To: design team
Subject: kick-off, six-rotor camera drone frame

Aerial film crews who build their own machines ask our dealers for a hexacopter frame that lifts a stabilised camera. We will sell it as a bare kit, 1,000 a year. Customers assemble it and replace single damaged parts in the field with hex keys.

**Flight.** Take-off mass is 6 kg: 2.5 kg of gimbal and camera, two battery packs of 0.6 kg, 1.29 kg of motors, propellers and electronics, and 1,010 g for the frame. Each 14 inch propeller gives up to 20 N. Every motor must be adjustable to level.

**Landing.** The frame must survive a level touchdown at 0.5 m/s, taken as 210 N on the most heavily loaded foot.

**Size.** Without propellers it must stay within 1,000 mm across and 400 mm high. Below the gimbal mount, keep a space 400 mm in diameter and 200 mm high clear down to the ground.

**Camera.** Rotors turn at 4,000 to 7,500 rpm. No more than a fifth of the frame's vibration at those speeds may reach the gimbal. If any part of the isolation tears, the camera must stay attached.

**Must fit**
- Motors of 35 to 39 mm diameter, M3 holes on crossed 25 and 19 mm spacings, with wires led to the centre under cover.
- Flight controller: M3 on a 45 mm square, in a stack up to 40 mm high.
- Power distribution ring: three M3 points on a 125.8 mm circle, three on a 98 mm circle.
- Radio receiver board: M3 on a 45 mm square, outside the central stack.
- Gimbal: M3 on a 32 mm square.
- Batteries: 25 mm straps.

**Use.** It works outdoors, often in damp air. The pilot must be able to tell from the ground which way it faces.

## Design

**What the arms have to carry**

Six rotors at 20 N give 120 N, twice the take-off weight. Neighbouring motors must stand further apart than a 356 mm propeller. With six arms 60° apart, that spacing equals the motor's distance from the centre. I start a 400 mm tube 35 mm from the axis and set the motor 20.5 mm in from its tip. That puts motors at 414.5 mm and leaves 59 mm between propeller discs.

Thrust bends an arm with 20 N × 315 mm = 6.3 N·m at the middle of its outer hub clamp. Landing is worse, and depends on where the feet are.

I use three legs, so that all feet touch on uneven ground. They sit on alternate arms, 343 mm out, where their heads are far from the lens. A vertical leg there would bend the arm with 210 N × 243.5 mm = 51 N·m. Raking the foot 103 mm inward cuts that to 29.5 N·m. The rear leg is raked outward, so the pilot can read the heading. In a level touchdown the feet share load inversely to their distance from the centre, so the rear foot at 446 mm takes 210 × 240 / 446 = 113 N. Its arm sees 113 N × 346.5 mm = 39 N·m, the worst case.

A carbon tube 25 mm outside and 23 mm inside has a section modulus of 435 mm³, so 39 N·m gives 90 MPa. At full thrust it bends about 0.64 mm, with an assumed 60 GPa. A 16 × 14 tube would see 235 MPa and bend 2.6 mm. The larger bore also takes the three motor wires, which pass through the motor plate's slot, out beside the outer clamp, round the tube's open end and back to the hub.

**Holding round tubes without drilling them**

Cross-bolting each tube is simplest, but it fixes the motor's angle, and the brief wants every motor levelled. Split clamps hold the tube whole and let it turn, slide and come out. If hub, motor mounts, legs and receiver bracket all use the same clamp, a frame needs 32 clamps, or 64 equal halves. At 64,000 halves a year one injection mould is justified, and PA6-GF30 is light, and stiff for a plastic. The mould parts at the split face, with 0.6° of draft on the posts and cores for the saddle and both screw holes.

The halves stand 0.8 mm apart. I allow 0.1 mm each on tube and bore and 0.06 mm for damp, so the bore can be 0.26 mm over the tube. The slit must still be open then, or the posts meet before the tube is gripped.

At 0.5 N·m an M3 screw pulls about 0.5 / (0.2 × 0.003) = 830 N. Four screws on a leg or hub joint hold at least 2 × 0.2 × 3,330 N × 12.5 mm = 17 N·m against turning. Where screw heads bear straight on plastic, at motor mounts and receiver, I allow only 0.2 N·m. A motor mount then holds about 6.7 N·m. Thrust acts through the tube's axis, and each millimetre off it would ask only 0.02 N·m of this. The grip left after creep has to be measured.

**Hub and plates**

A single 5 mm hub plate would carry 39 N·m in two 8 mm ribs: about 590 MPa, above the 500 MPa yield of 7075 aluminium. Two 2.5 mm plates 30 mm apart carry it as a push and a pull of 39 N·m / 32.5 mm = 1,200 N, or 30 MPa of direct stress in the ribs. They also bend locally. The arm pushes its outer clamp with 39 N·m / 60 mm + 113 N = 760 N. Four ribs share that over a free span of 51 mm, which gives 760 / 4 × 25.5 mm / 8.3 mm³ = 580 MPa, again above yield. Unless the rim and neighbouring arms prove to take enough of it, the ribs must be thicker or wider. The clamps are the spacers, with 24 M3 × 40 screws running through everything into press nuts.

Carbon sheet would be lighter; 7075-T6 is about 1.8 times as dense. I still choose aluminium. The knurled nuts bite into plate with as little as 1.3 mm of metal beside the hole, the legs can be rolled to shape, and the isolator seats can be milled in the same stock. At 1,000 frames a year, routing with a 2 mm bit needs no tooling for eleven different plates. Nut holes are reamed to 4.4 mm afterwards, and all eleven are anodised against damp. The battery trays hold no nuts and carry little, so they are routed from phenolic laminate. They stand on 50 mm posts above the electronics.

**Slim legs that must not fold**

Each leg is two truss plates, one on each side of its clamps, bowed inward until they lie together at the foot. Each takes 105 N. Moments about the trailing head give the leading chord 105 × 123 / 38 = 340 N of compression, over a free length of 149 mm. The chord is 4 mm wide. At 2 mm thick it would buckle sideways at 85 N with pinned ends and 340 N with built-in ends, so even the best case has no margin. At 3 mm the limits are 287 and 1,150 N. The real ends lie between: the head is screwed flat to a clamp, and the knee runs on into the truss. I estimate that a whole leg buckles at about 440 N upright, and at 235 N when the foot also drags across the arm with 0.3 of the load.

**A camera that cannot drop**

Rubber bobbins in tension would isolate well, but one tear at a mount frees that corner. I put the rubber in compression. At each of three isolators, six silicone O-rings, 11 × 3 mm, stand on edge. A lower bar and an upper bar run through them, and slotted plates back them from outside. The camera plate hangs from the upper pair on standoffs that pass through 8 mm holes in the lower pair. Its weight squeezes the rings. If they tear, the upper bar drops 5.8 mm onto the lower one and stays there.

I estimate 0.7 mm of sink at 25 N and 1.7 mm at 50 N, which puts the camera's upright frequency near 17 Hz. At 4,000 rpm, or 67 Hz, about 1 / ((67/17)² − 1) = 7% gets through, damping ignored.

**Building and servicing it**

The 24 hub screws stand in the bottom plate and locate the clamp halves. The top plate follows with its posts, then the booms slide in and are tightened. Isolators and camera plate go on from below. Legs, receiver bracket and motor mounts slide over the tips, and the trays go on last. The motor is screwed to its plate before the mount goes on, because the tube then blocks the key. A damaged boom comes out after four hub screws. Holes in the camera plate let a key reach those above it.

**Check against the brief**

- Frame mass: missed. I estimate 1.13 kg against 1,010 g, the price of aluminium plates. Take-off mass becomes 6.12 kg, or the payload drops by 0.12 kg. Carbon for 0.12 / (1 − 1/1.8) = 0.27 kg of the plates would save that much, but needs other nuts and new leg sums. The levelling washers add up to 1 g. The sleeves, wire caps and hub changes called for in these notes come on top and are not yet weighed. Will the buyer pay for enough carbon, or accept 6.12 kg plus those parts?
- Thrust and payload: met for strength. Booms see 14.5 MPa at full thrust, where carbon laminate of that stiffness stands over 300 MPa. The hub ribs see about 100 MPa, and the camera plate about 62 MPa under 50 N, against 500 MPa at yield and some 160 MPa in fatigue.
- Size: met. The rear foot sets the width, 888 mm to the opposite tip; height is 340 mm.
- Gimbal space: met. There is 241 mm under the mount's screw heads, and the inner feet leave a radius of 233 mm.
- Landing: not shown while the hub ribs' sum is above yield; to be tested by dropping once that is cured. The 210 N holds only if the structure gives about 2.8 mm. The leg clamps carry an estimated 59 MPa from their screws and 27 MPa more at impact, where damp PA6-GF30 breaks at about 110 MPa. Creep under the steady part has to be worked out. Hub seats hold about 4 × 830 × 0.2 = 660 N by friction, less than the 1,200 N above, so they may creep until the screws bear in their holes. They need pins or shoulders, which aren't drawn yet. A hard landing with sideways drift can still fold a leg. That stays open until the buyer says how much drift to size the chords for.
- Vibration: to be tested upright, missed sideways. Sideways the rings give only about 2 N/mm, so 3 N uses up the standoffs' 1.5 mm of play. A gust can exceed that, and the standoffs then touch metal. They need soft foam sleeves, whose stiffness has to be worked out and tested.
- Camera retention: met by the captive bars.
- Levelling: met. Each mount turns about its arm. Along the arm, the straight tube sets the angle, and an assumed error of 0.1 mm at each clamp can tilt a motor by 0.2 / 60 + 0.2 / 32 = 0.0096, or 0.55°. So each kit holds stainless washers, two of 0.1 mm and four of 0.2 mm for every arm, to go between one clamp and the motor plate. That clamp's two screws come out for it while the other clamp holds the mount. The full 0.5 mm corrects 0.5 / 32 = 0.016, or 0.9°, and the screws, which stand 1.5 mm past their nuts, still fill them.
- Heading: to be tried. The rear leg shows it, but not yet known is from how far.
- Field repair: to be tried. Every screw takes a hex key, but the round standoffs have no flats and may turn with their screws. So the screw that stays in a standoff gets medium-strength threadlocker, and the one that frees a tray or the camera plate gets low-strength. To change an O-ring or a standoff, the stronger one must come out too, and it may take pliers to hold the standoff. As the brief allows only hex keys, the standoffs need a cross hole for one, still to be drawn.
- Fits: met except for the motor wires, which lie open for a short way beside the outer motor clamp and have as little as 2.5 mm between plate and tube. A cap on each arm's tip must cover them, with its room beside the clamp still to be worked out. A 39 mm motor clears the nuts by 0.3 mm, of which play in its screw holes can take 0.2 mm. Its screws should have low button heads, as 3 mm cap heads would clear the tube by only 0.15 mm. The stack has 50 mm. Every hole pattern in the brief is drawn, the receiver's to within 0.3 mm, and the trays' 32 mm slots take the 25 mm straps. The receiver board needs spacers over 8 mm tall to clear the screw tips.
- Damp: to be tested. Anodising and the open slit help, and all screws are stainless, because blackened steel ones can rust. The grip after soaking isn't known.

**Next steps**

The model that follows leaves out the loose levelling washers, and has no foam sleeves, wire caps, cross holes in the standoffs or hub changes yet. Both steps and the tests above hold up its release.

1. Get the buyer's answers on mass and on sideways drift at landing.
2. Draw and try the cures for vibration, open wires, standoffs and the hub's ribs and seats.

design.py (build123d, millimetres) builds the pieces and their assembly, and ends with product, the parts list, where each made piece names the folder of its shop programs. Its other words: bodies: what moves as one, the first standing still; joins: how the copies of a body hold; joints: a tree, each at 0 in the pose drawn; stops: copies that meet at the end of a range; springs: their two ends; order: each copy with the way it comes from, and how far; show: about six seconds of the product at work; carries: the load of its use; yearly: how many are made in a year; spec: the ratings, loads, sizes and flows of such a product; tools: tool points with their payload.

FILE: design.py

from collections import defaultdict
from math import acos, atan2, cos, radians, sin, tan

from build123d import *


# Stock and holes
FRAME_ALLOY = "aluminium 7075-T6"
LAMINATE = "phenolic laminate"
CLAMP_PLASTIC, STANDOFF_ALLOY = "PA6-GF30", "aluminium 6061-T6"
HUB_T = ISOLATOR_T = 2.5  # hub plates and the isolators' slotted plates
LEG_T = 3
PLATE_T = 2  # every other plate
M3, M3_PITCH, M3_CORE = 3, 0.5, 2.5
SCREW_HOLE, NUT_HOLE = 3.4, 4.4
PAD_R, EAR_R = 4, 4.5  # plate left round a screw; round a press nut in an ear
CORNER_R = 1.2  # least inside corner, for a 2 mm router bit

# Booms: stock carbon tube, ground to size and sold in cut lengths
BOOMS, BOOM_D, BOOM_WALL, BOOM_L = 6, 25, 1, 400
BOOM_CHAMFER = 0.3  # leads the tube into its clamps
FIRST_BOOM = -90  # direction of boom 1; the others follow anticlockwise
SECTOR = 360 / BOOMS

# Clamp half
CLAMP_PITCH, CLAMP_H, CLAMP_W = 32, 15, 9  # between its screws; tube's axis to seat; along the tube
CLAMP_GAP = 0.8  # slit between the halves on a round tube; it stays open, so that the screws squeeze the tube and can be drawn up again
LEAD_IN, LEAD_IN_L = 0.6, 1  # flare at both mouths of the saddle, so that the tube finds its way into a slack clamp
CROWN_R, CROWN_LAND = 14.8, 0.3  # the ring, in its middle and at its edges
POST_D, BLEND_R, DRAFT = 7.2, 2.5, 0.6
POST_TAPER = CLAMP_H * tan(radians(DRAFT))

# Hub, both plates; "bay" is the four-sided field between two booms
HUB_FLAT, HUB_CORNER_R = 103.5, 3
HUB_CLAMPS = (39.5, 99.5)
RIB_IN, RIB_OUT = 12, 20  # a rib's edges, from the boom's axis
WINDOW_IN, WINDOW_OUT = 43, 97.5
BAY_IN = 52
HUB_RIM = HUB_FLAT * cos(radians(SECTOR / 2)) + RIB_OUT * sin(radians(SECTOR / 2))

# Bottom hub plate
OPENING = 37
BOTTOM_BAY_OUT, BOTTOM_CORNER_R, BOTTOM_BAY_R = 93.5, 3, 5
LOBE_TIP, LOBE_HALF, LOBE_R, LOBE_BLEND = 106.5, 9.5, 5.5, 18
NOTCH_TIP, NOTCH_HALF = 96, 7
ISOLATORS, ISOLATOR_R, ISOLATOR_PITCH = 3, 74, 51

# Top hub plate
TOP_BAY_OUT, TOP_CORNER_R, TOP_BAY_R = 91.5, 1.6, (4.5, 12)
CONTROLLER_CIRCLE = 63.6  # MikroKopter flight controller, 45 mm hole square
TAB_AT, TAB_W, TAB_ROOT_R = (57.3, 26), 8.8, 1.5  # power ring: three tabs ...
POWER_HOLE_R, POWER_HOLE_ANGLE = 49, 36.5  # ... and three holes
RIM_PAD_R = 5.2
OPENING_CORNERS = [(28.6, 4.9, CORNER_R), (22.5, 19, 8.5), (9.7, 31, 5)]  # centre and radius, one quarter

# Battery trays, along the bay that they stand in
TRAY_IN, TRAY_OUT = (8.4, 33), (95.3, 22.5)  # standoffs
TRAY_SHOULDER, TRAY_NOTCH = (66, 17, 20), (22, 0, -12)  # centre and radius
TRAY_WINDOW = [(14, 31, 2), (44, 31, 3), (44, 6, 3)]
STRAP_SLOT, STRAP_AT, STRAP_STEP, STRAP_SLOTS = (32, 3), 68, 14, 4  # for the battery straps
STANDOFF_D, TRAY_STANDOFF, STANDOFF_CHAMFER = 5, 50, 0.3
STANDOFF_THREAD, STANDOFF_DRILL, DRILL_POINT = 6, 8, 118

# Motor plate
MOUNT_PITCH, MOUNT_WAIST, MOUNT_WAIST_R = 32, 15.5, 20
SHAFT_SLOT, SHAFT_SLOT_ANGLE = (17, 8), 45
MOTOR_HOLES = (25, 19)  # the crossed 25 and 19 mm M3 pattern of 35 to 39 mm outrunners

# Legs: x the way the foot is raked, z up, from the boom's axis
LEG_AT, LEG_PITCH = 343, 40
LEG_RAKE, LEG_DROP, FOOT_R = 103, 262, 7
LEG_BAR, LEG_SIDE_BAR, LEG_CORNER_R, LEG_GUSSET_R = 4, 6, 3.5, 10
CROSS_BAR_AT, FOOT_SOLID, FOOT_PITCH = 110, 25, 19  # up the leg from the lower of the foot's two screws
BOW_KNEES, BOW_R = (50, 208), 630  # depths at which a plate turns in, and upright again; carbon is sprung to this bow, aluminium is rolled to it
LEG_BOOMS = {1: "in", 3: "out", 5: "in"}  # the rear leg is raked outward, to show the heading
HEIGHT = LEG_DROP + FOOT_R

# Receiver bracket, for a board with a 45 mm hole square set across the boom
RECEIVER_BOOM, RECEIVER_AT, RECEIVER_PITCH, RECEIVER_BAR = 6, 140, 32, 6

# Vibration isolators: the camera sinks 0.7 mm on its 18 rings in a hover, and 1.7 mm at full thrust
RING_BORE, RING_CORD, RING_SHORE = 11, 3, 70  # silicone O-rings, standing on edge
RING_PAIRS, PAIR_STEP = 3, 8
HANGER_PITCH, HANGER_L, HANGER_HOLE = 33, 12, 8  # the short standoffs, and their free way through the lower pair
BAR_W, BAR_BOSS_R, ISOLATOR_END_R = 6, 6, 3.5
ISOLATOR_CORNER = (9.5, 6.5, 4)  # centre and radius
RING_SLOT, RING_SEAT, SEAT_LAND = 9, 16, 0.5  # a slot's ends slope out toward the bar, as a seat for a pair of rings
RING_NIP = 0.25  # a bar's edges press this far into the cord from inside, and the seat as far from outside
BAR_SEAT = ((RING_BORE / 2 + RING_NIP) ** 2 - (BAR_W / 2) ** 2) ** 0.5  # ring's centre to the face between bar and plate

# Camera plate
CAMERA_HUB_R, CAMERA_BORE, CAMERA_BLEND = 29, 24, 10
CAMERA_ROOT_R, CAMERA_TIP_R, CAMERA_WINDOW = 16, 6, (23, 7)  # a tapered arm and its window
KEY_HOLE, HEAD_HOLE = 5, 7  # in the arms: a key reaches the hub's inner screws, and the isolators' inner screws pass whole
GIMBAL_SQUARE = 32  # four M3 nuts at the clamp's own pitch

# Bought parts
CAP_D, CAP_H, CAP_KEY, CAP_SOCKET = 5.5, 3, 2.5, 1.65  # ISO 4762 M3
BUTTON_D, BUTTON_H, BUTTON_RIM, BUTTON_TOP_D, BUTTON_KEY, BUTTON_SOCKET = 5.7, 1.65, 0.25, 2.6, 2, 1  # ISO 7380 M3
TIP_CHAMFER, HEAD_CHAMFER = 0.35, 0.25
NUT_D, NUT_H, NUT_SHANK_L, NUT_LEAD_IN = 5.6, 1.5, 1.5, 0.3
NUT_KNURL_D, NUT_SHANK_D = 4.85, 4.45

# Levels, from the booms' plane
HUB_FACE = CLAMP_H + HUB_T
LOWER_BAR_Z = -HUB_FACE - PLATE_T
LOWER_PLATE_Z = LOWER_BAR_Z - ISOLATOR_T
RING_Z = LOWER_BAR_Z + BAR_SEAT
UPPER_BAR_Z = RING_Z + BAR_SEAT - PLATE_T
ISOLATOR_TOP = UPPER_BAR_Z + PLATE_T + ISOLATOR_T
CAMERA_Z = UPPER_BAR_Z - HANGER_L - PLATE_T

# Stations along a boom, and how far each fitting reaches from its middle
BOOM_START = HUB_CLAMPS[0] - CLAMP_W / 2
HUB_END = HUB_CLAMPS[1] + CLAMP_W / 2
MOUNT_REACH, LEG_REACH, RECEIVER_REACH = (MOUNT_PITCH + CLAMP_W) / 2, (LEG_PITCH + CLAMP_W) / 2, RECEIVER_PITCH + PAD_R
MOUNT_AT = BOOM_START + BOOM_L - MOUNT_REACH
RECEIVER_TO_HUB = HUB_FLAT + RECEIVER_REACH - RECEIVER_AT


def corners(sketch):
    """The vertices at which a sketch's outline has a kink."""
    ways = defaultdict(list)
    for edge in sketch.edges():
        for end in (0, 1):
            ways[tuple(round(v, 3) for v in edge @ end)].append(edge % end)
    kinks = [Vector(at) for at, (a, b) in ways.items() if abs(a.dot(b)) < 0.9999]
    return [v for v in sketch.vertices() if any((Vector(v) - at).length < 0.01 for at in kinks)]


def belt(*wheels):
    """The face inside a belt led anticlockwise round circles (x, y, radius); a negative radius is a hollow."""
    runs = []
    for (*a, ra), (*b, rb) in zip(wheels, wheels[1:] + wheels[:1]):
        span = Vector(*b) - Vector(*a)
        angle = atan2(span.Y, span.X) - acos((ra - rb) / span.length)
        out = Vector(cos(angle), sin(angle))
        runs.append(Edge.make_line(Vector(*a) + out * ra, Vector(*b) + out * rb))
    bends = [Edge.make_tangent_arc(a @ 1, a % 1, b @ 0) for a, b in zip(runs, runs[1:] + runs[:1])]
    return Face(Wire([edge for pair in zip(runs, bends) for edge in pair]))


def rounded(*points, inset=0):
    """A polygon whose corners (x, y, radius), listed anticlockwise, are rounded; inset moves its sides inward."""
    spots = [Vector(x, y) for x, y, _ in points]
    wheels = []
    for k, (_, _, radius) in enumerate(points):
        back, ahead = (spots[k - 1] - spots[k]).normalized(), (spots[(k + 1) % len(spots)] - spots[k]).normalized()
        centre = spots[k] + (back + ahead).normalized() * ((radius + inset) / sin(radians(back.get_angle(ahead) / 2)))
        wheels.append((centre.X, centre.Y, radius if ahead.cross(back).Z > 0 else -radius))
    return belt(*wheels)


def turned(points, angle):
    """Points (x, y, radius), turned about the origin."""
    return [(*tuple(Vector(x, y).rotate(Axis.Z, angle))[:2], radius) for x, y, radius in points]


def both_sides(points):
    """Points (x, y, radius) listed anticlockwise above the x axis, and their mirror images below it."""
    return [*points, *[(x, -y, radius) for x, y, radius in points[::-1] if y]]


def all_quarters(points):
    """Points (x, y, radius) listed anticlockwise in the first quarter, and their mirror images in the others."""
    return both_sides([*points, *[(-x, y, radius) for x, y, radius in points[::-1] if x]])


def bay_half(reach):
    """Half the width of a bay's window at this distance from the hub's centre."""
    return reach * tan(radians(SECTOR / 2)) - RIB_OUT / cos(radians(SECTOR / 2))


def clamp_screws(stations):
    """Where the screws of clamps at these places along a boom stand."""
    return [(x, side * CLAMP_PITCH / 2) for x in stations for side in (-1, 1)]


def pair(pitch):
    return (-pitch / 2, pitch / 2)


TRAY_FEET = [(x, side * y) for x, y in (TRAY_IN, TRAY_OUT) for side in (-1, 1)]
ISOLATOR_NUTS = [(ISOLATOR_R + x, 0) for x in pair(ISOLATOR_PITCH)]
HANGERS = [(x, 0) for x in pair(HANGER_PITCH)]
RING_SLOTS = [((k - (RING_PAIRS - 1) / 2) * PAIR_STEP, 0) for k in range(RING_PAIRS)]
RECEIVER_SCREWS = clamp_screws([RECEIVER_PITCH / 2])
GIMBAL_NUTS = [(x, y) for x in pair(GIMBAL_SQUARE) for y in pair(GIMBAL_SQUARE)]
LEG_SCREWS = clamp_screws(pair(LEG_PITCH))
FOOT = Vector(LEG_RAKE, -LEG_DROP)
UP_LEG = (Vector(0, -CLAMP_PITCH / 2) - FOOT).normalized()
FOOT_SCREWS = [FOOT, FOOT + UP_LEG * FOOT_PITCH]


def make_bottom_hub_plate():
    rim = [(HUB_FLAT, -RIB_OUT, HUB_CORNER_R), (HUB_FLAT, RIB_OUT, HUB_CORNER_R)]
    rim += turned([(HUB_RIM, -LOBE_HALF, LOBE_BLEND), (LOBE_TIP, 0, LOBE_R), (HUB_RIM, LOBE_HALF, LOBE_BLEND)], SECTOR / 2)
    outline = rounded(*[point for k in range(BOOMS) for point in turned(rim, k * SECTOR)])
    bay = rounded(*both_sides([
        (NOTCH_TIP, 0, BOTTOM_CORNER_R),
        (BOTTOM_BAY_OUT, NOTCH_HALF, LOBE_BLEND),
        (BOTTOM_BAY_OUT, bay_half(BOTTOM_BAY_OUT), BOTTOM_CORNER_R),
        (BAY_IN, bay_half(BAY_IN), BOTTOM_BAY_R),
    ]))
    with BuildPart() as plate:
        with BuildSketch() as plan:
            RegularPolygon(OPENING, 2 * BOOMS, major_radius=False, rotation=SECTOR / 4)
            fillet(plan.vertices(), BOTTOM_CORNER_R)
            with PolarLocations((WINDOW_IN + WINDOW_OUT) / 2, BOOMS):
                RectangleRounded(WINDOW_OUT - WINDOW_IN, 2 * RIB_IN, BOTTOM_CORNER_R)
            with PolarLocations(0, BOOMS, SECTOR / 2):
                add(bay)
        extrude(outline, HUB_T)
        extrude(plan.sketch, HUB_T, mode=Mode.SUBTRACT)
        with PolarLocations(0, BOOMS), Locations(*clamp_screws(HUB_CLAMPS)):
            Hole(SCREW_HOLE / 2)
        with PolarLocations(0, BOOMS, SECTOR / 2), Locations(*ISOLATOR_NUTS):
            Hole(NUT_HOLE / 2)
    return plate.part


def make_top_hub_plate():
    rim = [(HUB_FLAT, -RIB_OUT, HUB_CORNER_R), (HUB_FLAT, RIB_OUT, HUB_CORNER_R)]
    outline = rounded(*[point for k in range(BOOMS) for point in turned(rim, k * SECTOR)])
    notch, shoulder, gusset = OPENING_CORNERS
    opening = belt(*all_quarters([
        (CONTROLLER_CIRCLE / 2, 0, -PAD_R), notch, (*TRAY_IN[::-1], -PAD_R), shoulder, gusset, (0, CONTROLLER_CIRCLE / 2, -PAD_R),
    ]))
    tab_bay, plain_bay = (rounded(
        (TOP_BAY_OUT, -bay_half(TOP_BAY_OUT), TOP_CORNER_R),
        (TOP_BAY_OUT, bay_half(TOP_BAY_OUT), TOP_CORNER_R),
        (BAY_IN, bay_half(BAY_IN), radius),
        (BAY_IN, -bay_half(BAY_IN), TOP_BAY_R[0]),
    ) for radius in TOP_BAY_R)
    with BuildPart() as plate:
        with BuildSketch() as plan:
            add(outline)
            add(opening, mode=Mode.SUBTRACT)
            with PolarLocations((WINDOW_IN + WINDOW_OUT) / 2, BOOMS):
                RectangleRounded(WINDOW_OUT - WINDOW_IN, 2 * RIB_IN, TOP_CORNER_R, mode=Mode.SUBTRACT)
            with PolarLocations(0, BOOMS // 2, SECTOR / 2):
                add(plain_bay, mode=Mode.SUBTRACT)
            with PolarLocations(0, BOOMS // 2, -SECTOR / 2):
                add(tab_bay, mode=Mode.SUBTRACT)
            with PolarLocations(0, BOOMS // 2, SECTOR):
                SlotArc(Edge.make_line((TAB_AT[0], RIB_OUT - CORNER_R), TAB_AT), TAB_W)
            with PolarLocations(0, 2, 90), Locations(*TRAY_FEET[2:]):
                Circle(RIM_PAD_R)
            fillet(corners(plan), TAB_ROOT_R)
        extrude(amount=HUB_T)
        with PolarLocations(0, BOOMS), Locations(*clamp_screws(HUB_CLAMPS)):
            Hole(NUT_HOLE / 2)
        with PolarLocations(0, 2, 90), Locations(*TRAY_FEET):
            Hole(SCREW_HOLE / 2)
        with PolarLocations(CONTROLLER_CIRCLE / 2, 4):
            Hole(SCREW_HOLE / 2)
        with PolarLocations(0, BOOMS // 2, SECTOR), Locations(TAB_AT):
            Hole(SCREW_HOLE / 2)
        with PolarLocations(POWER_HOLE_R, BOOMS // 2, POWER_HOLE_ANGLE):
            Hole(SCREW_HOLE / 2)
    return plate.part


def make_boom():
    with BuildPart() as boom:
        with BuildSketch():
            Circle(BOOM_D / 2)
            Circle(BOOM_D / 2 - BOOM_WALL, mode=Mode.SUBTRACT)
        extrude(amount=BOOM_L / 2, both=True)
        chamfer(boom.edges().filter_by(GeomType.CIRCLE).group_by(SortBy.RADIUS)[-1], BOOM_CHAMFER)
    return boom.part


def clamp_hollows(length):
    """The saddle for the tube with its flared mouths, this long, and the two screw holes, from the split face up."""
    mouth = [(length / 2, 0), (length / 2, BOOM_D / 2 + LEAD_IN), (CLAMP_W / 2, BOOM_D / 2 + LEAD_IN), (CLAMP_W / 2 - LEAD_IN_L, BOOM_D / 2)]
    with BuildPart() as hollows:
        with BuildSketch(Plane.XZ):
            Polygon(*mouth, *[(-x, r) for x, r in mouth[::-1]], align=None)
        revolve(axis=Axis.X)
        with Locations(*clamp_screws([0])):
            Cone(SCREW_HOLE / 2 + POST_TAPER, SCREW_HOLE / 2, CLAMP_H, align=(Align.CENTER, Align.CENTER, Align.MIN))
        split(bisect_by=Plane.XY.offset(CLAMP_GAP / 2))
    return hollows.part


def make_clamp_half():
    """A crowned half ring round the x axis, blended into two cored screw posts."""
    land, hollows = BOOM_D / 2 + LEAD_IN + CROWN_LAND, clamp_hollows(2 * CLAMP_W)
    with BuildPart() as clamp:
        with BuildSketch(Plane.XZ):
            with BuildLine():
                crown = EllipticalCenterArc((0, land), CLAMP_W / 2, CROWN_R - land, arc_size=180)
                Polyline(crown @ 1, (-CLAMP_W / 2, 0), (CLAMP_W / 2, 0), crown @ 0)
            make_face()
        revolve(axis=Axis.X)
        with Locations(*clamp_screws([0])):
            Cone(POST_D / 2 + POST_TAPER, POST_D / 2 - POST_TAPER, 2 * CLAMP_H)
        fillet(clamp.edges().filter_by(GeomType.BSPLINE), BLEND_R)
        split(bisect_by=Plane.XY.offset(CLAMP_GAP / 2))
        add(hollows, mode=Mode.SUBTRACT)
    return clamp.part


def make_motor_plate():
    quarter = [(MOUNT_WAIST + MOUNT_WAIST_R, 0, -MOUNT_WAIST_R), (MOUNT_PITCH / 2, CLAMP_PITCH / 2, EAR_R), (0, MOUNT_WAIST + MOUNT_WAIST_R, -MOUNT_WAIST_R)]
    outline = belt(*all_quarters(quarter))
    with BuildPart() as plate:
        with BuildSketch():
            add(outline)
            SlotOverall(*SHAFT_SLOT, rotation=SHAFT_SLOT_ANGLE, mode=Mode.SUBTRACT)
        extrude(amount=PLATE_T)
        with Locations(*clamp_screws(pair(MOUNT_PITCH))):
            Hole(NUT_HOLE / 2)
        for k, pitch in enumerate(MOTOR_HOLES):
            with PolarLocations(pitch / 2, 2, SHAFT_SLOT_ANGLE + 90 * k):
                Hole(SCREW_HOLE / 2)
    return plate.part


def leg_truss(foot):
    """A leg plate seen from the side: a frame at the boom, two chords, a diagonal and a cross bar."""
    across = UP_LEG.rotate(Axis.Z, -90)
    heads = [Vector(x, -CLAMP_PITCH / 2) for x in pair(LEG_PITCH)]
    toes = [foot + across * side for side in pair(2 * FOOT_R - LEG_BAR)]

    def level(rise):
        """Where the trailing and the leading chord pass this far up the leg."""
        return [toe + (head - toe) * (rise / (head - toe).dot(UP_LEG)) for head, toe in zip(heads, toes)]

    knees, ankles = level(CROSS_BAR_AT), level(FOOT_SOLID)
    fields = [(heads[0], knees[1], heads[1]), (heads[0], knees[0], knees[1]), (knees[0], *ankles, knees[1])]
    windows = [rounded(*[(p.X, p.Y, LEG_GUSSET_R if p == heads[1] else CORNER_R) for p in field], inset=LEG_BAR / 2) for field in fields]
    outline = belt(*[(p.X, p.Y, radius) for p, radius in ((heads[1], LEG_BAR / 2), (heads[0], LEG_BAR / 2), (foot, FOOT_R))])
    with BuildSketch() as truss:
        add(outline)
        Rectangle(LEG_PITCH + LEG_SIDE_BAR, CLAMP_PITCH + LEG_BAR)
        RectangleRounded(LEG_PITCH - LEG_SIDE_BAR, CLAMP_PITCH - LEG_BAR, LEG_CORNER_R, mode=Mode.SUBTRACT)
        add(windows, mode=Mode.SUBTRACT)
        with Locations(*LEG_SCREWS):
            Circle(EAR_R)
        fillet(corners(truss), CORNER_R)
    return truss.sketch


def leg_plate(side, hole):
    """Bowed in from the clamps' seats, so that its foot lies on its partner's."""
    truss = leg_truss(FOOT)
    top, foot = side * (CLAMP_H + LEG_T / 2), side * LEG_T / 2
    with BuildPart() as plate:
        with BuildSketch(Plane.YZ):
            with BuildLine():
                FilletPolyline((top, 2 * CLAMP_H), (top, -BOW_KNEES[0]), (foot, -BOW_KNEES[1]), (foot, -HEIGHT - FOOT_R), radius=BOW_R)
                offset(amount=LEG_T / 2)
            make_face()
        extrude(amount=2 * LEG_RAKE, both=True)
        extrude(Plane.XZ * truss, 2 * CLAMP_H, both=True, mode=Mode.INTERSECT)
        with Locations(Plane.XZ), Locations(*LEG_SCREWS, *FOOT_SCREWS):
            Hole(hole / 2)
    return plate.part


def make_leg_nut_plate():
    return leg_plate(-1, NUT_HOLE)


def make_leg_screw_plate():
    return leg_plate(1, SCREW_HOLE)


def make_battery_tray():
    outline = belt(*both_sides([(*TRAY_OUT, PAD_R), TRAY_SHOULDER, (*TRAY_IN, PAD_R), TRAY_NOTCH]))
    window = rounded(*TRAY_WINDOW[::-1])
    with BuildPart() as tray:
        with BuildSketch():
            add(outline)
            add(window, mode=Mode.SUBTRACT)
            mirror(window, Plane.XZ, mode=Mode.SUBTRACT)
            with Locations((STRAP_AT, 0)), GridLocations(0, STRAP_STEP, 1, STRAP_SLOTS):
                SlotOverall(*STRAP_SLOT, mode=Mode.SUBTRACT)
        extrude(amount=PLATE_T)
        with Locations(*TRAY_FEET):
            Hole(SCREW_HOLE / 2)
    return tray.part


def make_receiver_bar():
    """An angle that crosses the boom on one clamp and gives the board two of its four holes."""
    start, middle = (Vector(at) for at in RECEIVER_SCREWS)
    knee = Vector(RECEIVER_PITCH, 0)
    tip = middle * 2 - knee
    with BuildPart() as bar:
        with BuildSketch() as plan:
            SlotCenterPoint((start + knee) / 2, knee, RECEIVER_BAR)
            SlotCenterPoint(middle, knee, RECEIVER_BAR)
            with Locations(start, middle):
                Circle(EAR_R)
            with Locations(knee, tip):
                Circle(PAD_R)
            fillet(corners(plan), CORNER_R)
        extrude(amount=PLATE_T)
        with Locations(start, middle):
            Hole(NUT_HOLE / 2)
        with Locations(knee, tip):
            Hole(SCREW_HOLE / 2)
    return bar.part


def isolator_plate(pitch, free_ways=()):
    """The slotted plate that backs the O-rings, seats up, with screw holes this far apart and free ways for standoffs."""
    outline = belt(*all_quarters([(pitch / 2, 0, ISOLATOR_END_R), ISOLATOR_CORNER]))
    with BuildPart() as seat:
        for level, length in ((SEAT_LAND, RING_SLOT), (ISOLATOR_T, RING_SEAT)):
            with BuildSketch(Plane.XY.offset(level)):
                RectangleRounded(2 * RING_CORD, length, CORNER_R)
        loft(ruled=True)
    with BuildPart() as plate:
        with BuildSketch():
            add(outline)
            with Locations(*RING_SLOTS):
                RectangleRounded(2 * RING_CORD, RING_SLOT, CORNER_R, mode=Mode.SUBTRACT)
        extrude(amount=ISOLATOR_T)
        with Locations(*RING_SLOTS):
            add(seat.part, mode=Mode.SUBTRACT)
        with GridLocations(pitch, 0, 2, 1):
            Hole(SCREW_HOLE / 2)
        for at in free_ways:
            with Locations(at):
                Hole(HANGER_HOLE / 2)
    return plate.part


def make_upper_isolator_plate():
    return isolator_plate(HANGER_PITCH)


def make_lower_isolator_plate():
    return isolator_plate(ISOLATOR_PITCH, HANGERS)


def make_upper_isolator_bar():
    with BuildPart() as bar:
        with BuildSketch() as plan:
            Rectangle(HANGER_PITCH, BAR_W)
            with Locations(*HANGERS):
                Circle(ISOLATOR_END_R)
            fillet(corners(plan), CORNER_R)
        extrude(amount=PLATE_T)
        with Locations(*HANGERS):
            Hole(SCREW_HOLE / 2)
    return bar.part


def make_lower_isolator_bar():
    end = belt((HANGER_PITCH / 2, 0, BAR_BOSS_R), (ISOLATOR_PITCH / 2, 0, ISOLATOR_END_R))
    with BuildPart() as bar:
        with BuildSketch() as plan:
            Rectangle(HANGER_PITCH, BAR_W)
            with PolarLocations(0, 2):
                add(end)
            fillet(corners(plan), CORNER_R)
        extrude(amount=PLATE_T)
        with Locations(*HANGERS):
            Hole(HANGER_HOLE / 2)
        with GridLocations(ISOLATOR_PITCH, 0, 2, 1):
            Hole(SCREW_HOLE / 2)
    return bar.part


def make_camera_plate():
    """Three arms, one under each isolator."""
    arm = belt((0, 0, CAMERA_ROOT_R), (ISOLATOR_R + HANGER_PITCH / 2, 0, CAMERA_TIP_R))
    with BuildPart() as plate:
        with BuildSketch() as plan:
            Circle(CAMERA_HUB_R)
            with PolarLocations(0, ISOLATORS):
                add(arm)
            fillet(corners(plan), CAMERA_BLEND)
            Circle(CAMERA_BORE / 2, mode=Mode.SUBTRACT)
            with PolarLocations(ISOLATOR_R, ISOLATORS):
                SlotOverall(*CAMERA_WINDOW, mode=Mode.SUBTRACT)
        extrude(amount=PLATE_T)
        with PolarLocations(ISOLATOR_R, ISOLATORS), Locations(*HANGERS):
            Hole(SCREW_HOLE / 2)
        with PolarLocations(ISOLATOR_NUTS[0][0], ISOLATORS):
            Hole(HEAD_HOLE / 2)
        for side in (-1, 1):
            with PolarLocations(0, ISOLATORS, side * SECTOR / 2), Locations((HUB_CLAMPS[0], -side * CLAMP_PITCH / 2)):
                Hole(KEY_HOLE / 2)
        with Locations(*GIMBAL_NUTS):
            Hole(NUT_HOLE / 2)
    return plate.part


def make_tray_standoff():
    point = M3_CORE / 2 / tan(radians(DRILL_POINT / 2))
    with BuildPart() as standoff:
        Cylinder(STANDOFF_D / 2, TRAY_STANDOFF)
        chamfer(standoff.edges().filter_by(GeomType.CIRCLE), STANDOFF_CHAMFER)
        for way in (1, -1):
            with BuildSketch(Plane.XZ):
                hole = [(0, 0), (M3 / 2, 0), (M3 / 2, STANDOFF_THREAD), (M3_CORE / 2, STANDOFF_THREAD), (M3_CORE / 2, STANDOFF_DRILL), (0, STANDOFF_DRILL + point)]
                Polygon(*[(r, way * (TRAY_STANDOFF / 2 - depth)) for r, depth in hole], align=None)
            revolve(axis=Axis.Z, mode=Mode.SUBTRACT)
    return standoff.part


def make_isolator_standoff():
    with BuildPart() as standoff:
        Cylinder(STANDOFF_D / 2, HANGER_L)
        chamfer(standoff.edges().filter_by(GeomType.CIRCLE), STANDOFF_CHAMFER)
        Hole(M3 / 2)
    return standoff.part


def shank(length):
    """Half the section of an M3 shank, from the tip's middle up to the head."""
    return [(0, -length), (M3 / 2 - TIP_CHAMFER, -length), (M3 / 2, TIP_CHAMFER - length), (M3 / 2, 0)]


def make_cap_screw(length):
    head = [(CAP_D / 2, 0), (CAP_D / 2, CAP_H - HEAD_CHAMFER), (CAP_D / 2 - HEAD_CHAMFER, CAP_H), (0, CAP_H)]
    with BuildPart() as screw:
        with BuildSketch(Plane.XZ):
            Polygon(*shank(length), *head, align=None)
        revolve(axis=Axis.Z)
        with BuildSketch(Plane.XY.offset(CAP_H)):
            RegularPolygon(CAP_KEY / 2, 6, major_radius=False)
        extrude(amount=-CAP_SOCKET, mode=Mode.SUBTRACT)
    return screw.part


def make_button_screw(length):
    with BuildPart() as screw:
        with BuildSketch(Plane.XZ):
            with BuildLine():
                section = Polyline((BUTTON_TOP_D / 2, BUTTON_H), (0, BUTTON_H), *shank(length), (BUTTON_D / 2, 0), (BUTTON_D / 2, BUTTON_RIM))
                RadiusArc(section @ 0, section @ 1, M3)
            make_face()
        revolve(axis=Axis.Z)
        with BuildSketch(Plane.XY.offset(BUTTON_H)):
            RegularPolygon(BUTTON_KEY / 2, 6, major_radius=False)
        extrude(amount=-BUTTON_SOCKET, mode=Mode.SUBTRACT)
    return screw.part


def make_press_nut():
    with BuildPart() as nut:
        Cylinder(NUT_D / 2, NUT_H, align=(Align.CENTER, Align.CENTER, Align.MIN))
        Cylinder(NUT_SHANK_D / 2, NUT_SHANK_L, align=(Align.CENTER, Align.CENTER, Align.MAX))
        chamfer(nut.edges().filter_by(GeomType.CIRCLE).sort_by(Axis.Z)[0], NUT_LEAD_IN)
        Hole(M3 / 2)
    return nut.part


def make_o_ring():
    with BuildPart() as ring:
        Torus((RING_BORE + RING_CORD) / 2, RING_CORD / 2)
    return ring.part


# Where every copy stands, what it moves with, and how it goes in
places, bodies = defaultdict(list), defaultdict(list)
joins, joints, stops, springs, order = [], [], [], [], []
FLIP = Rot(180, 0, 0)
CENTRE = Pos(0, 0, HEIGHT)
HUB = CENTRE * Rot(0, 0, FIRST_BOOM + 2 * SECTOR)
BOOM_FRAMES = {k + 1: CENTRE * Rot(0, 0, FIRST_BOOM + k * SECTOR) for k in range(BOOMS)}
TRAY_BAYS = [HUB * Rot(0, 0, angle) for angle in (-90, 90)]
ISOLATOR_BAYS = [HUB * Rot(0, 0, -90 + k * 360 / ISOLATORS) for k in range(ISOLATORS)]
TRAY_POSTS = [bay * Pos(*at) for bay in TRAY_BAYS for at in TRAY_FEET]


def way(frame, *direction):
    """A direction of this frame, in the product's."""
    return list((frame * Pos(*direction)).position - frame.position)


def place(piece, body, frames):
    """Stands a copy of the piece at each frame, and gives their names."""
    names = []
    for frame in frames:
        places[piece].append(frame)
        names.append(f"{piece}-{len(places[piece])}")
    bodies[body] += names
    return names


def put(names, frame, *direction):
    """A step of the assembly: these copies come from this direction of the frame, and from that far."""
    return {"put": names, "from": list(Vector(way(frame, *direction)).normalized()), "travel": Vector(direction).length}


def with_nuts(plate, body, seats):
    """The steps that press a nut into the plate at each seat."""
    nuts = place("Press nut", body, seats)
    joins.extend([nut, plate, "press"] for nut in nuts)
    return [{"put": [plate]}, put(nuts, seats[0], 0, 0, 5)]


def clamps(body, frames):
    """The lower and the upper halves of a clamp at each frame."""
    return place("Clamp half", body, [frame * FLIP for frame in frames]), place("Clamp half", body, frames)


def slack_clamp(name, lower, upper, screws, frame):
    """The steps that thread a clamp's halves on its two screws, and run these into the nuts of the plate above."""
    return [
        {"group": name, "steps": [{"put": [lower]}, put(screws, frame, 0, 0, -45), put([upper], frame, 0, 0, 30)]},
        put([f"@{name}"], frame, 0, 0, -15),
    ]


def slide_on(name, steps, frame, inner_end):
    """Builds a fitting aside with its clamps slack, and slides it over the boom's tip to its station, where it is tightened."""
    order.extend([{"group": name, "steps": steps}, put([f"@{name}"], frame, BOOM_START + BOOM_L + CLAMP_W - inner_end, 0, 0)])


def setting(name, on, boom, frame, clamp, travel, **more):
    """An adjustment along and about a boom, kept by the squeeze of a clamp on its tube."""
    joints.append({
        "name": name, "type": "turn-slide", "on": on, "moves": name, "at": list(frame.position), "axis": way(frame, 1, 0, 0),
        "range": {"slide": travel, "turn": [-180, 180]}, "holds_by": [clamp, f"Boom-{boom}"], **more,
    })


def fit_hub():
    """Two plates, spaced by twelve clamps. The 24 screws stand in the bottom plate and locate the halves; the booms slide in while they are slack."""
    screws = [frame * Pos(*at) for frame in BOOM_FRAMES.values() for at in clamp_screws(HUB_CLAMPS)]
    [bottom] = place("Bottom hub plate", "hub", [HUB * Pos(0, 0, -HUB_FACE)])
    [top] = place("Top hub plate", "hub", [HUB * Pos(0, 0, CLAMP_H)])
    lower, upper = clamps("hub", [frame * Pos(x, 0) for frame in BOOM_FRAMES.values() for x in HUB_CLAMPS])
    order.extend([
        *with_nuts(bottom, "hub", [frame * Pos(*at, -CLAMP_H) for frame in ISOLATOR_BAYS for at in ISOLATOR_NUTS]),
        put(place("Cap screw M3x40", "hub", [at * Pos(0, 0, -HUB_FACE) * FLIP for at in screws]), HUB, 0, 0, -45),
        put(lower, HUB, 0, 0, 45),
        put(upper, HUB, 0, 0, 30),
        {"group": "top deck", "steps": [
            *with_nuts(top, "hub", [at * Pos(0, 0, HUB_FACE) for at in screws]),
            put(place("Tray standoff", "hub", [at * Pos(0, 0, HUB_FACE + TRAY_STANDOFF / 2) for at in TRAY_POSTS]), HUB, 0, 0, 10),
            put(place("Button screw M3x6", "hub", [at * Pos(0, 0, CLAMP_H) * FLIP for at in TRAY_POSTS]), HUB, 0, 0, -10),
        ]},
        put(["@top deck"], HUB, 0, 0, 20),
    ])
    for k, frame in BOOM_FRAMES.items():
        travel = [RECEIVER_TO_HUB if k == RECEIVER_BOOM else -2 * BOOM_START, HUB_END - BOOM_START + CLAMP_W / 2]
        # Each goes in until it is flush with its inner clamp, as seen through the hub's opening, and its four screws are then tightened
        order.append(put(place("Boom", f"boom {k}", [frame * Pos(BOOM_START + BOOM_L / 2, 0) * Rot(0, 90, 0)]), frame, travel[1], 0, 0))
        setting(f"boom {k}", "hub", k, frame * Pos(HUB_CLAMPS[1], 0), upper[2 * k - 1], travel, comes_out=True, lifted=k in LEG_BOOMS)


def fit_motor_mount(k):
    """One plate on two clamps, flush with the tube's end."""
    name, frame = f"motor mount {k}", BOOM_FRAMES[k] * Pos(MOUNT_AT, 0)
    lower, upper = clamps(name, [frame * Pos(x, 0) for x in pair(MOUNT_PITCH)])
    [plate] = place("Motor plate", name, [frame * Pos(0, 0, CLAMP_H)])
    steps = with_nuts(plate, name, [frame * Pos(*at, CLAMP_H + PLATE_T) for at in clamp_screws(pair(MOUNT_PITCH))])
    for n, x in enumerate(pair(MOUNT_PITCH)):
        screws = place("Cap screw M3x35", name, [frame * Pos(*at, -CLAMP_H) * FLIP for at in clamp_screws([x])])
        steps += slack_clamp(f"motor clamp {k}{'ab'[n]}", lower[n], upper[n], screws, frame)
    slide_on(name, steps, frame, MOUNT_AT - MOUNT_REACH)
    neighbour = LEG_AT + LEG_REACH if k in LEG_BOOMS else RECEIVER_AT + RECEIVER_REACH if k == RECEIVER_BOOM else HUB_END
    setting(name, f"boom {k}", k, frame, upper[0], [neighbour + MOUNT_REACH - MOUNT_AT, 2 * MOUNT_REACH], comes_out=True)


def fit_isolator(k, bay):
    """The lower bar and plate are screwed under the hub; the upper pair rides on six O-rings and carries two standoffs."""
    frame, floating = bay * Pos(ISOLATOR_R, 0), "camera mount"
    seats = [frame * Pos(*at) * Pos(x, 0, RING_Z) for at in RING_SLOTS for x in pair(RING_CORD)]
    rings = place("O-ring", "hub", [seat * Rot(0, 90, 0) for seat in seats])
    threading = [way(frame, 0, 0, PLATE_T / 2 - BAR_SEAT), way(frame, ISOLATOR_PITCH, 0, 0)]
    order.extend([
        {"group": f"isolator {k}", "steps": [
            {"put": place("Lower isolator bar", "hub", [frame * Pos(0, 0, LOWER_BAR_Z)])},
            *[{"put": [ring], "path": threading} for ring in rings],
            {"put": place("Upper isolator bar", floating, [frame * Pos(0, 0, UPPER_BAR_Z)]), "path": threading},
            put(place("Lower isolator plate", "hub", [frame * Pos(0, 0, LOWER_PLATE_Z)]), frame, 0, 0, -10),
            put(place("Upper isolator plate", floating, [frame * Pos(0, 0, ISOLATOR_TOP) * FLIP]), frame, 0, 0, 10),
            put(place("Isolator standoff", floating, [frame * Pos(*at, UPPER_BAR_Z - HANGER_L / 2) for at in HANGERS]), frame, 0, 0, -15),
            put(place("Button screw M3x8", floating, [frame * Pos(*at, ISOLATOR_TOP) for at in HANGERS]), frame, 0, 0, 10),
        ]},
        put([f"@isolator {k}"], frame, 0, 0, -25),
        put(place("Button screw M3x10", "hub", [bay * Pos(*at, LOWER_PLATE_Z) * FLIP for at in ISOLATOR_NUTS]), frame, 0, 0, -15),
    ])
    for ring, seat in zip(rings, seats):
        foot, crown = (list((seat * Pos(0, 0, z)).position) for z in pair(RING_BORE + RING_CORD))
        springs.append({"copy": ring, "from": ["hub", foot], "to": [floating, crown]})


def fit_camera_plate():
    """It hangs from the isolators' six standoffs, so that the camera's weight squeezes the rings."""
    name, frame = "camera mount", ISOLATOR_BAYS[0] * Pos(0, 0, CAMERA_Z)
    [plate] = place("Camera plate", name, [frame])
    screws = [bay * Pos(ISOLATOR_R + x, y, CAMERA_Z) * FLIP for bay in ISOLATOR_BAYS for x, y in HANGERS]
    order.extend([
        {"group": "camera plate", "steps": with_nuts(plate, name, [frame * Pos(*at, PLATE_T) for at in GIMBAL_NUTS])},
        put(["@camera plate"], HUB, 0, 0, -20),
        put(place("Button screw M3x6", name, screws), HUB, 0, 0, -10),
    ])
    sag, rebound = -HUB_FACE - UPPER_BAR_Z, LOWER_PLATE_Z - CAMERA_Z - PLATE_T
    # The plate floats on the rings in every direction, with no guide; the slide is its upright travel
    joints.append({
        "name": name, "type": "slide", "on": "hub", "moves": name, "at": list(frame.position), "axis": [0, 0, 1],
        "range": [sag, rebound], "holds_by": "load",
    })
    stops.append({"joint": name, "at": sag, "between": ["Upper isolator bar-1", "Lower isolator bar-1"]})
    stops.append({"joint": name, "at": rebound, "between": [plate, "Lower isolator plate-1"]})


def fit_leg(k, rake):
    """Two plates on either side of two clamps that lie on their sides, screwed together at the foot."""
    name, station = f"leg {k}", BOOM_FRAMES[k] * Pos(LEG_AT, 0)
    frame = station * Rot(0, 0, 180 if rake == "in" else 0)
    side = frame * Rot(90, 0, 0)
    screws, toes = [side * Pos(*at) for at in LEG_SCREWS], [side * Pos(at) for at in FOOT_SCREWS]
    lower, upper = clamps(name, [side * Pos(x, 0) for x in pair(LEG_PITCH)])
    [plate] = place("Leg nut plate", name, [frame])
    seats = [at * Pos(0, 0, CLAMP_H + LEG_T) for at in screws] + [at * Pos(0, 0, LEG_T) for at in toes]
    slide_on(name, [
        {"put": place("Leg screw plate", name, [frame])},
        put(place("Cap screw M3x40", name, [at * Pos(0, 0, -CLAMP_H - LEG_T) * FLIP for at in screws]), side, 0, 0, -45),
        put(lower, side, 0, 0, 45),
        put(upper, side, 0, 0, 30),
        {"group": f"leg plate {k}", "steps": with_nuts(plate, name, seats)},
        put([f"@leg plate {k}"], side, 0, 0, 30),
        put(place("Button screw M3x8", name, [at * Pos(0, 0, -LEG_T) * FLIP for at in toes]), side, 0, 0, -10),
    ], station, LEG_AT - LEG_RAKE - FOOT_R)
    travel = [HUB_END + LEG_REACH - LEG_AT, MOUNT_AT - MOUNT_REACH - LEG_REACH - LEG_AT]
    setting(name, f"boom {k}", k, station, upper[0], travel, lifted=True)


def fit_receiver_bracket():
    """Two equal bars, each on a clamp of its own; their long screws stand proud of the nuts."""
    name, frame = "receiver bracket", BOOM_FRAMES[RECEIVER_BOOM] * Pos(RECEIVER_AT, 0)
    lower, upper = clamps(name, [frame * Pos(x, 0) for x in pair(RECEIVER_PITCH)])
    for k, half in enumerate((frame * Rot(0, 0, 180), frame)):
        [bar] = place("Receiver bar", name, [half * Pos(0, 0, CLAMP_H)])
        screws = place("Cap screw M3x40", name, [half * Pos(*at, -CLAMP_H) * FLIP for at in RECEIVER_SCREWS])
        slide_on(f"receiver bar {k + 1}", [
            *with_nuts(bar, name, [half * Pos(*at, CLAMP_H + PLATE_T) for at in RECEIVER_SCREWS]),
            *slack_clamp(f"receiver clamp {k + 1}", lower[k], upper[k], screws, frame),
        ], frame, RECEIVER_AT - RECEIVER_REACH)
    travel = [RECEIVER_TO_HUB, MOUNT_AT - MOUNT_PITCH / 2 - RECEIVER_REACH - RECEIVER_AT]
    setting(name, f"boom {RECEIVER_BOOM}", RECEIVER_BOOM, frame, upper[0], travel)


def fit_trays():
    deck = HUB_FACE + TRAY_STANDOFF
    order.extend([
        put(place("Battery tray", "hub", [bay * Pos(0, 0, deck) for bay in TRAY_BAYS]), HUB, 0, 0, 20),
        put(place("Button screw M3x6", "hub", [at * Pos(0, 0, deck + PLATE_T) for at in TRAY_POSTS]), HUB, 0, 0, 10),
    ])


def fit_all():
    fit_hub()
    for k, bay in enumerate(ISOLATOR_BAYS, 1):
        fit_isolator(k, bay)
    fit_camera_plate()
    for k, rake in LEG_BOOMS.items():
        fit_leg(k, rake)
    fit_receiver_bracket()
    for k in BOOM_FRAMES:
        fit_motor_mount(k)
    fit_trays()


def copies(name, piece):
    return [at * piece for at in places[name]]

fit_all()

if __name__ == "__main__":
    assembly = Compound(children=[
        *copies("Bottom hub plate", make_bottom_hub_plate()),  # Bottom hub plate
        *copies("Top hub plate", make_top_hub_plate()),  # Top hub plate
        *copies("Boom", make_boom()),  # Boom
        *copies("Clamp half", make_clamp_half()),  # Clamp half
        *copies("Motor plate", make_motor_plate()),  # Motor plate
        *copies("Leg nut plate", make_leg_nut_plate()),  # Leg nut plate
        *copies("Leg screw plate", make_leg_screw_plate()),  # Leg screw plate
        *copies("Battery tray", make_battery_tray()),  # Battery tray
        *copies("Tray standoff", make_tray_standoff()),  # Tray standoff
        *copies("Receiver bar", make_receiver_bar()),  # Receiver bar
        *copies("Upper isolator plate", make_upper_isolator_plate()),  # Upper isolator plate
        *copies("Upper isolator bar", make_upper_isolator_bar()),  # Upper isolator bar
        *copies("Lower isolator bar", make_lower_isolator_bar()),  # Lower isolator bar
        *copies("Lower isolator plate", make_lower_isolator_plate()),  # Lower isolator plate
        *copies("Isolator standoff", make_isolator_standoff()),  # Isolator standoff
        *copies("Camera plate", make_camera_plate()),  # Camera plate
        *copies("O-ring", make_o_ring()),  # O-ring
        *copies("Press nut", make_press_nut()),  # Press nut
        *copies("Cap screw M3x40", make_cap_screw(40)),  # Cap screw M3x40
        *copies("Cap screw M3x35", make_cap_screw(35)),  # Cap screw M3x35
        *copies("Button screw M3x6", make_button_screw(6)),  # Button screw M3x6
        *copies("Button screw M3x8", make_button_screw(8)),  # Button screw M3x8
        *copies("Button screw M3x10", make_button_screw(10)),  # Button screw M3x10
    ])

PAYLOAD_KG, BATTERIES_KG = 2.5, 1.2  # gimbal with camera; two four-cell packs
THRUST = 20  # newtons from each 14 inch rotor, for twice the take-off weight
LANDING = 210  # newtons on an inward foot, at a touchdown of 0.5 m/s with 6 kg
FRAME_PLATES = [
    "Bottom hub plate", "Top hub plate", "Motor plate", "Leg nut plate", "Leg screw plate", "Receiver bar",
    "Upper isolator plate", "Upper isolator bar", "Lower isolator bar", "Lower isolator plate", "Camera plate",
]


def made(name, material, finish):
    return {name: {"folder": name.lower().replace(" ", "_"), "material": material, "finish": finish}}


# The kit is sold without motors, boards, cables or batteries, so no axis has a drive.
# It also holds loose levelling washers, 12 of 0.1 mm and 24 of 0.2 mm, which are not modelled or listed here.
product = {
    "name": "Freefly hexacopter frame",
    "yearly": 1000,
    "pieces": {
        **{name: entry for plate in FRAME_PLATES for name, entry in made(plate, FRAME_ALLOY, "#25272c anodised").items()},
        **made("Battery tray", LAMINATE, "#25272c plastic"),
        **made("Clamp half", CLAMP_PLASTIC, "black plastic"),
        **made("Tray standoff", STANDOFF_ALLOY, "#141416 anodised"),
        **made("Isolator standoff", STANDOFF_ALLOY, "aluminium"),
        "Boom": {
            "bought": f"roll-wrapped carbon fibre tube {BOOM_D} x {BOOM_D - 2 * BOOM_WALL} x {BOOM_L}, 3K twill",
            "material": "carbon fibre in epoxy", "finish": "#2c2e36 plastic", "grams": 47,
        },
        "O-ring": {"bought": f"ORING {RING_BORE}x{RING_CORD} silicone {RING_SHORE} Shore A", "material": "silicone", "finish": "#b8261e rubber"},
        "Press nut": {
            "bought": f"knurled broaching press nut M3, knurl {NUT_KNURL_D} for a {NUT_HOLE} hole, hardened",
            "material": "stainless steel 420", "finish": "stainless steel", "grams": 0.3,
            "threads": [{"male": False, "d": M3, "pitch": M3_PITCH, "from": [0, 0, NUT_H], "to": [0, 0, -NUT_SHANK_L]}],
        },
        # The screws' torque sets a clamp's grip, and both sides are drawn up evenly. They take 0.5 N m in hub and legs,
        # 0.2 N m where their heads bear on a clamp, and low-strength threadlocker, or medium-strength where a screw
        # stays in a standoff; they are listed as plain screws
        **{f"Cap screw M3x{length}": {"bought": f"ISO4762 M3x{length}", "finish": "stainless steel"} for length in (35, 40)},
        **{f"Button screw M3x{length}": {"bought": f"ISO7380 M3x{length}", "finish": "stainless steel"} for length in (6, 8, 10)},
    },
    "bodies": dict(bodies),
    "joins": joins,
    "joints": joints,
    "stops": stops,
    "springs": springs,
    "order": order,
    "tools": [{"on": "Camera plate-1", "at": [0, 0, HEIGHT + CAMERA_Z], "payload_kg": PAYLOAD_KG}],
    "carries": [
        {"on": ["Camera plate-1"], "newtons": 10 * PAYLOAD_KG},
        {"on": ["Battery tray-1", "Battery tray-2"], "newtons": 10 * BATTERIES_KG},
    ],
    "spec": {
        "grams": 1010,
        "loads": [
            {"on": "Motor plate-2", "newtons": THRUST, "way": [0, 0, 1]},
            {"on": "Camera plate-1", "newtons": 2 * 10 * PAYLOAD_KG, "way": [0, 0, -1]},  # at full thrust
            {"on": "Leg nut plate-1", "newtons": LANDING, "way": [0, 0, 1], "at": list((BOOM_FRAMES[1] * Pos(LEG_AT - LEG_RAKE, 0, -LEG_DROP)).position)},
        ],
        "mates": [["Top hub plate-1", f"PCD {CONTROLLER_CIRCLE}"], ["Camera plate-1", f"holes {GIMBAL_SQUARE}"]],
    },
    "show": [
        {"move": {f"boom {k}.slide": 45 for k in BOOM_FRAMES}, "seconds": 0.8},
        {"move": {f"motor mount {k}.turn": 90 * (-1) ** k for k in BOOM_FRAMES}
         | {f"boom {k}.turn": 30 for k in BOOM_FRAMES if k not in LEG_BOOMS}, "seconds": 0.8},
        {"move": {f"boom {k}.{move}": 0 for k in BOOM_FRAMES for move in ("slide", "turn")}
         | {f"motor mount {k}.turn": 0 for k in BOOM_FRAMES}, "seconds": 1},
        {"move": {f"leg {k}.slide": -130 for k in LEG_BOOMS} | {"receiver bracket.slide": 120}, "seconds": 1},
        {"move": {f"leg {k}.turn": 25 for k in LEG_BOOMS}, "seconds": 0.6},
        {"move": {f"leg {k}.{move}": 0 for k in LEG_BOOMS for move in ("slide", "turn")} | {"receiver bracket.slide": 0}, "seconds": 1},
        {"move": {"camera mount": -3}, "seconds": 0.4},
        {"move": {"camera mount": 0}, "seconds": 0.4},
    ],
}
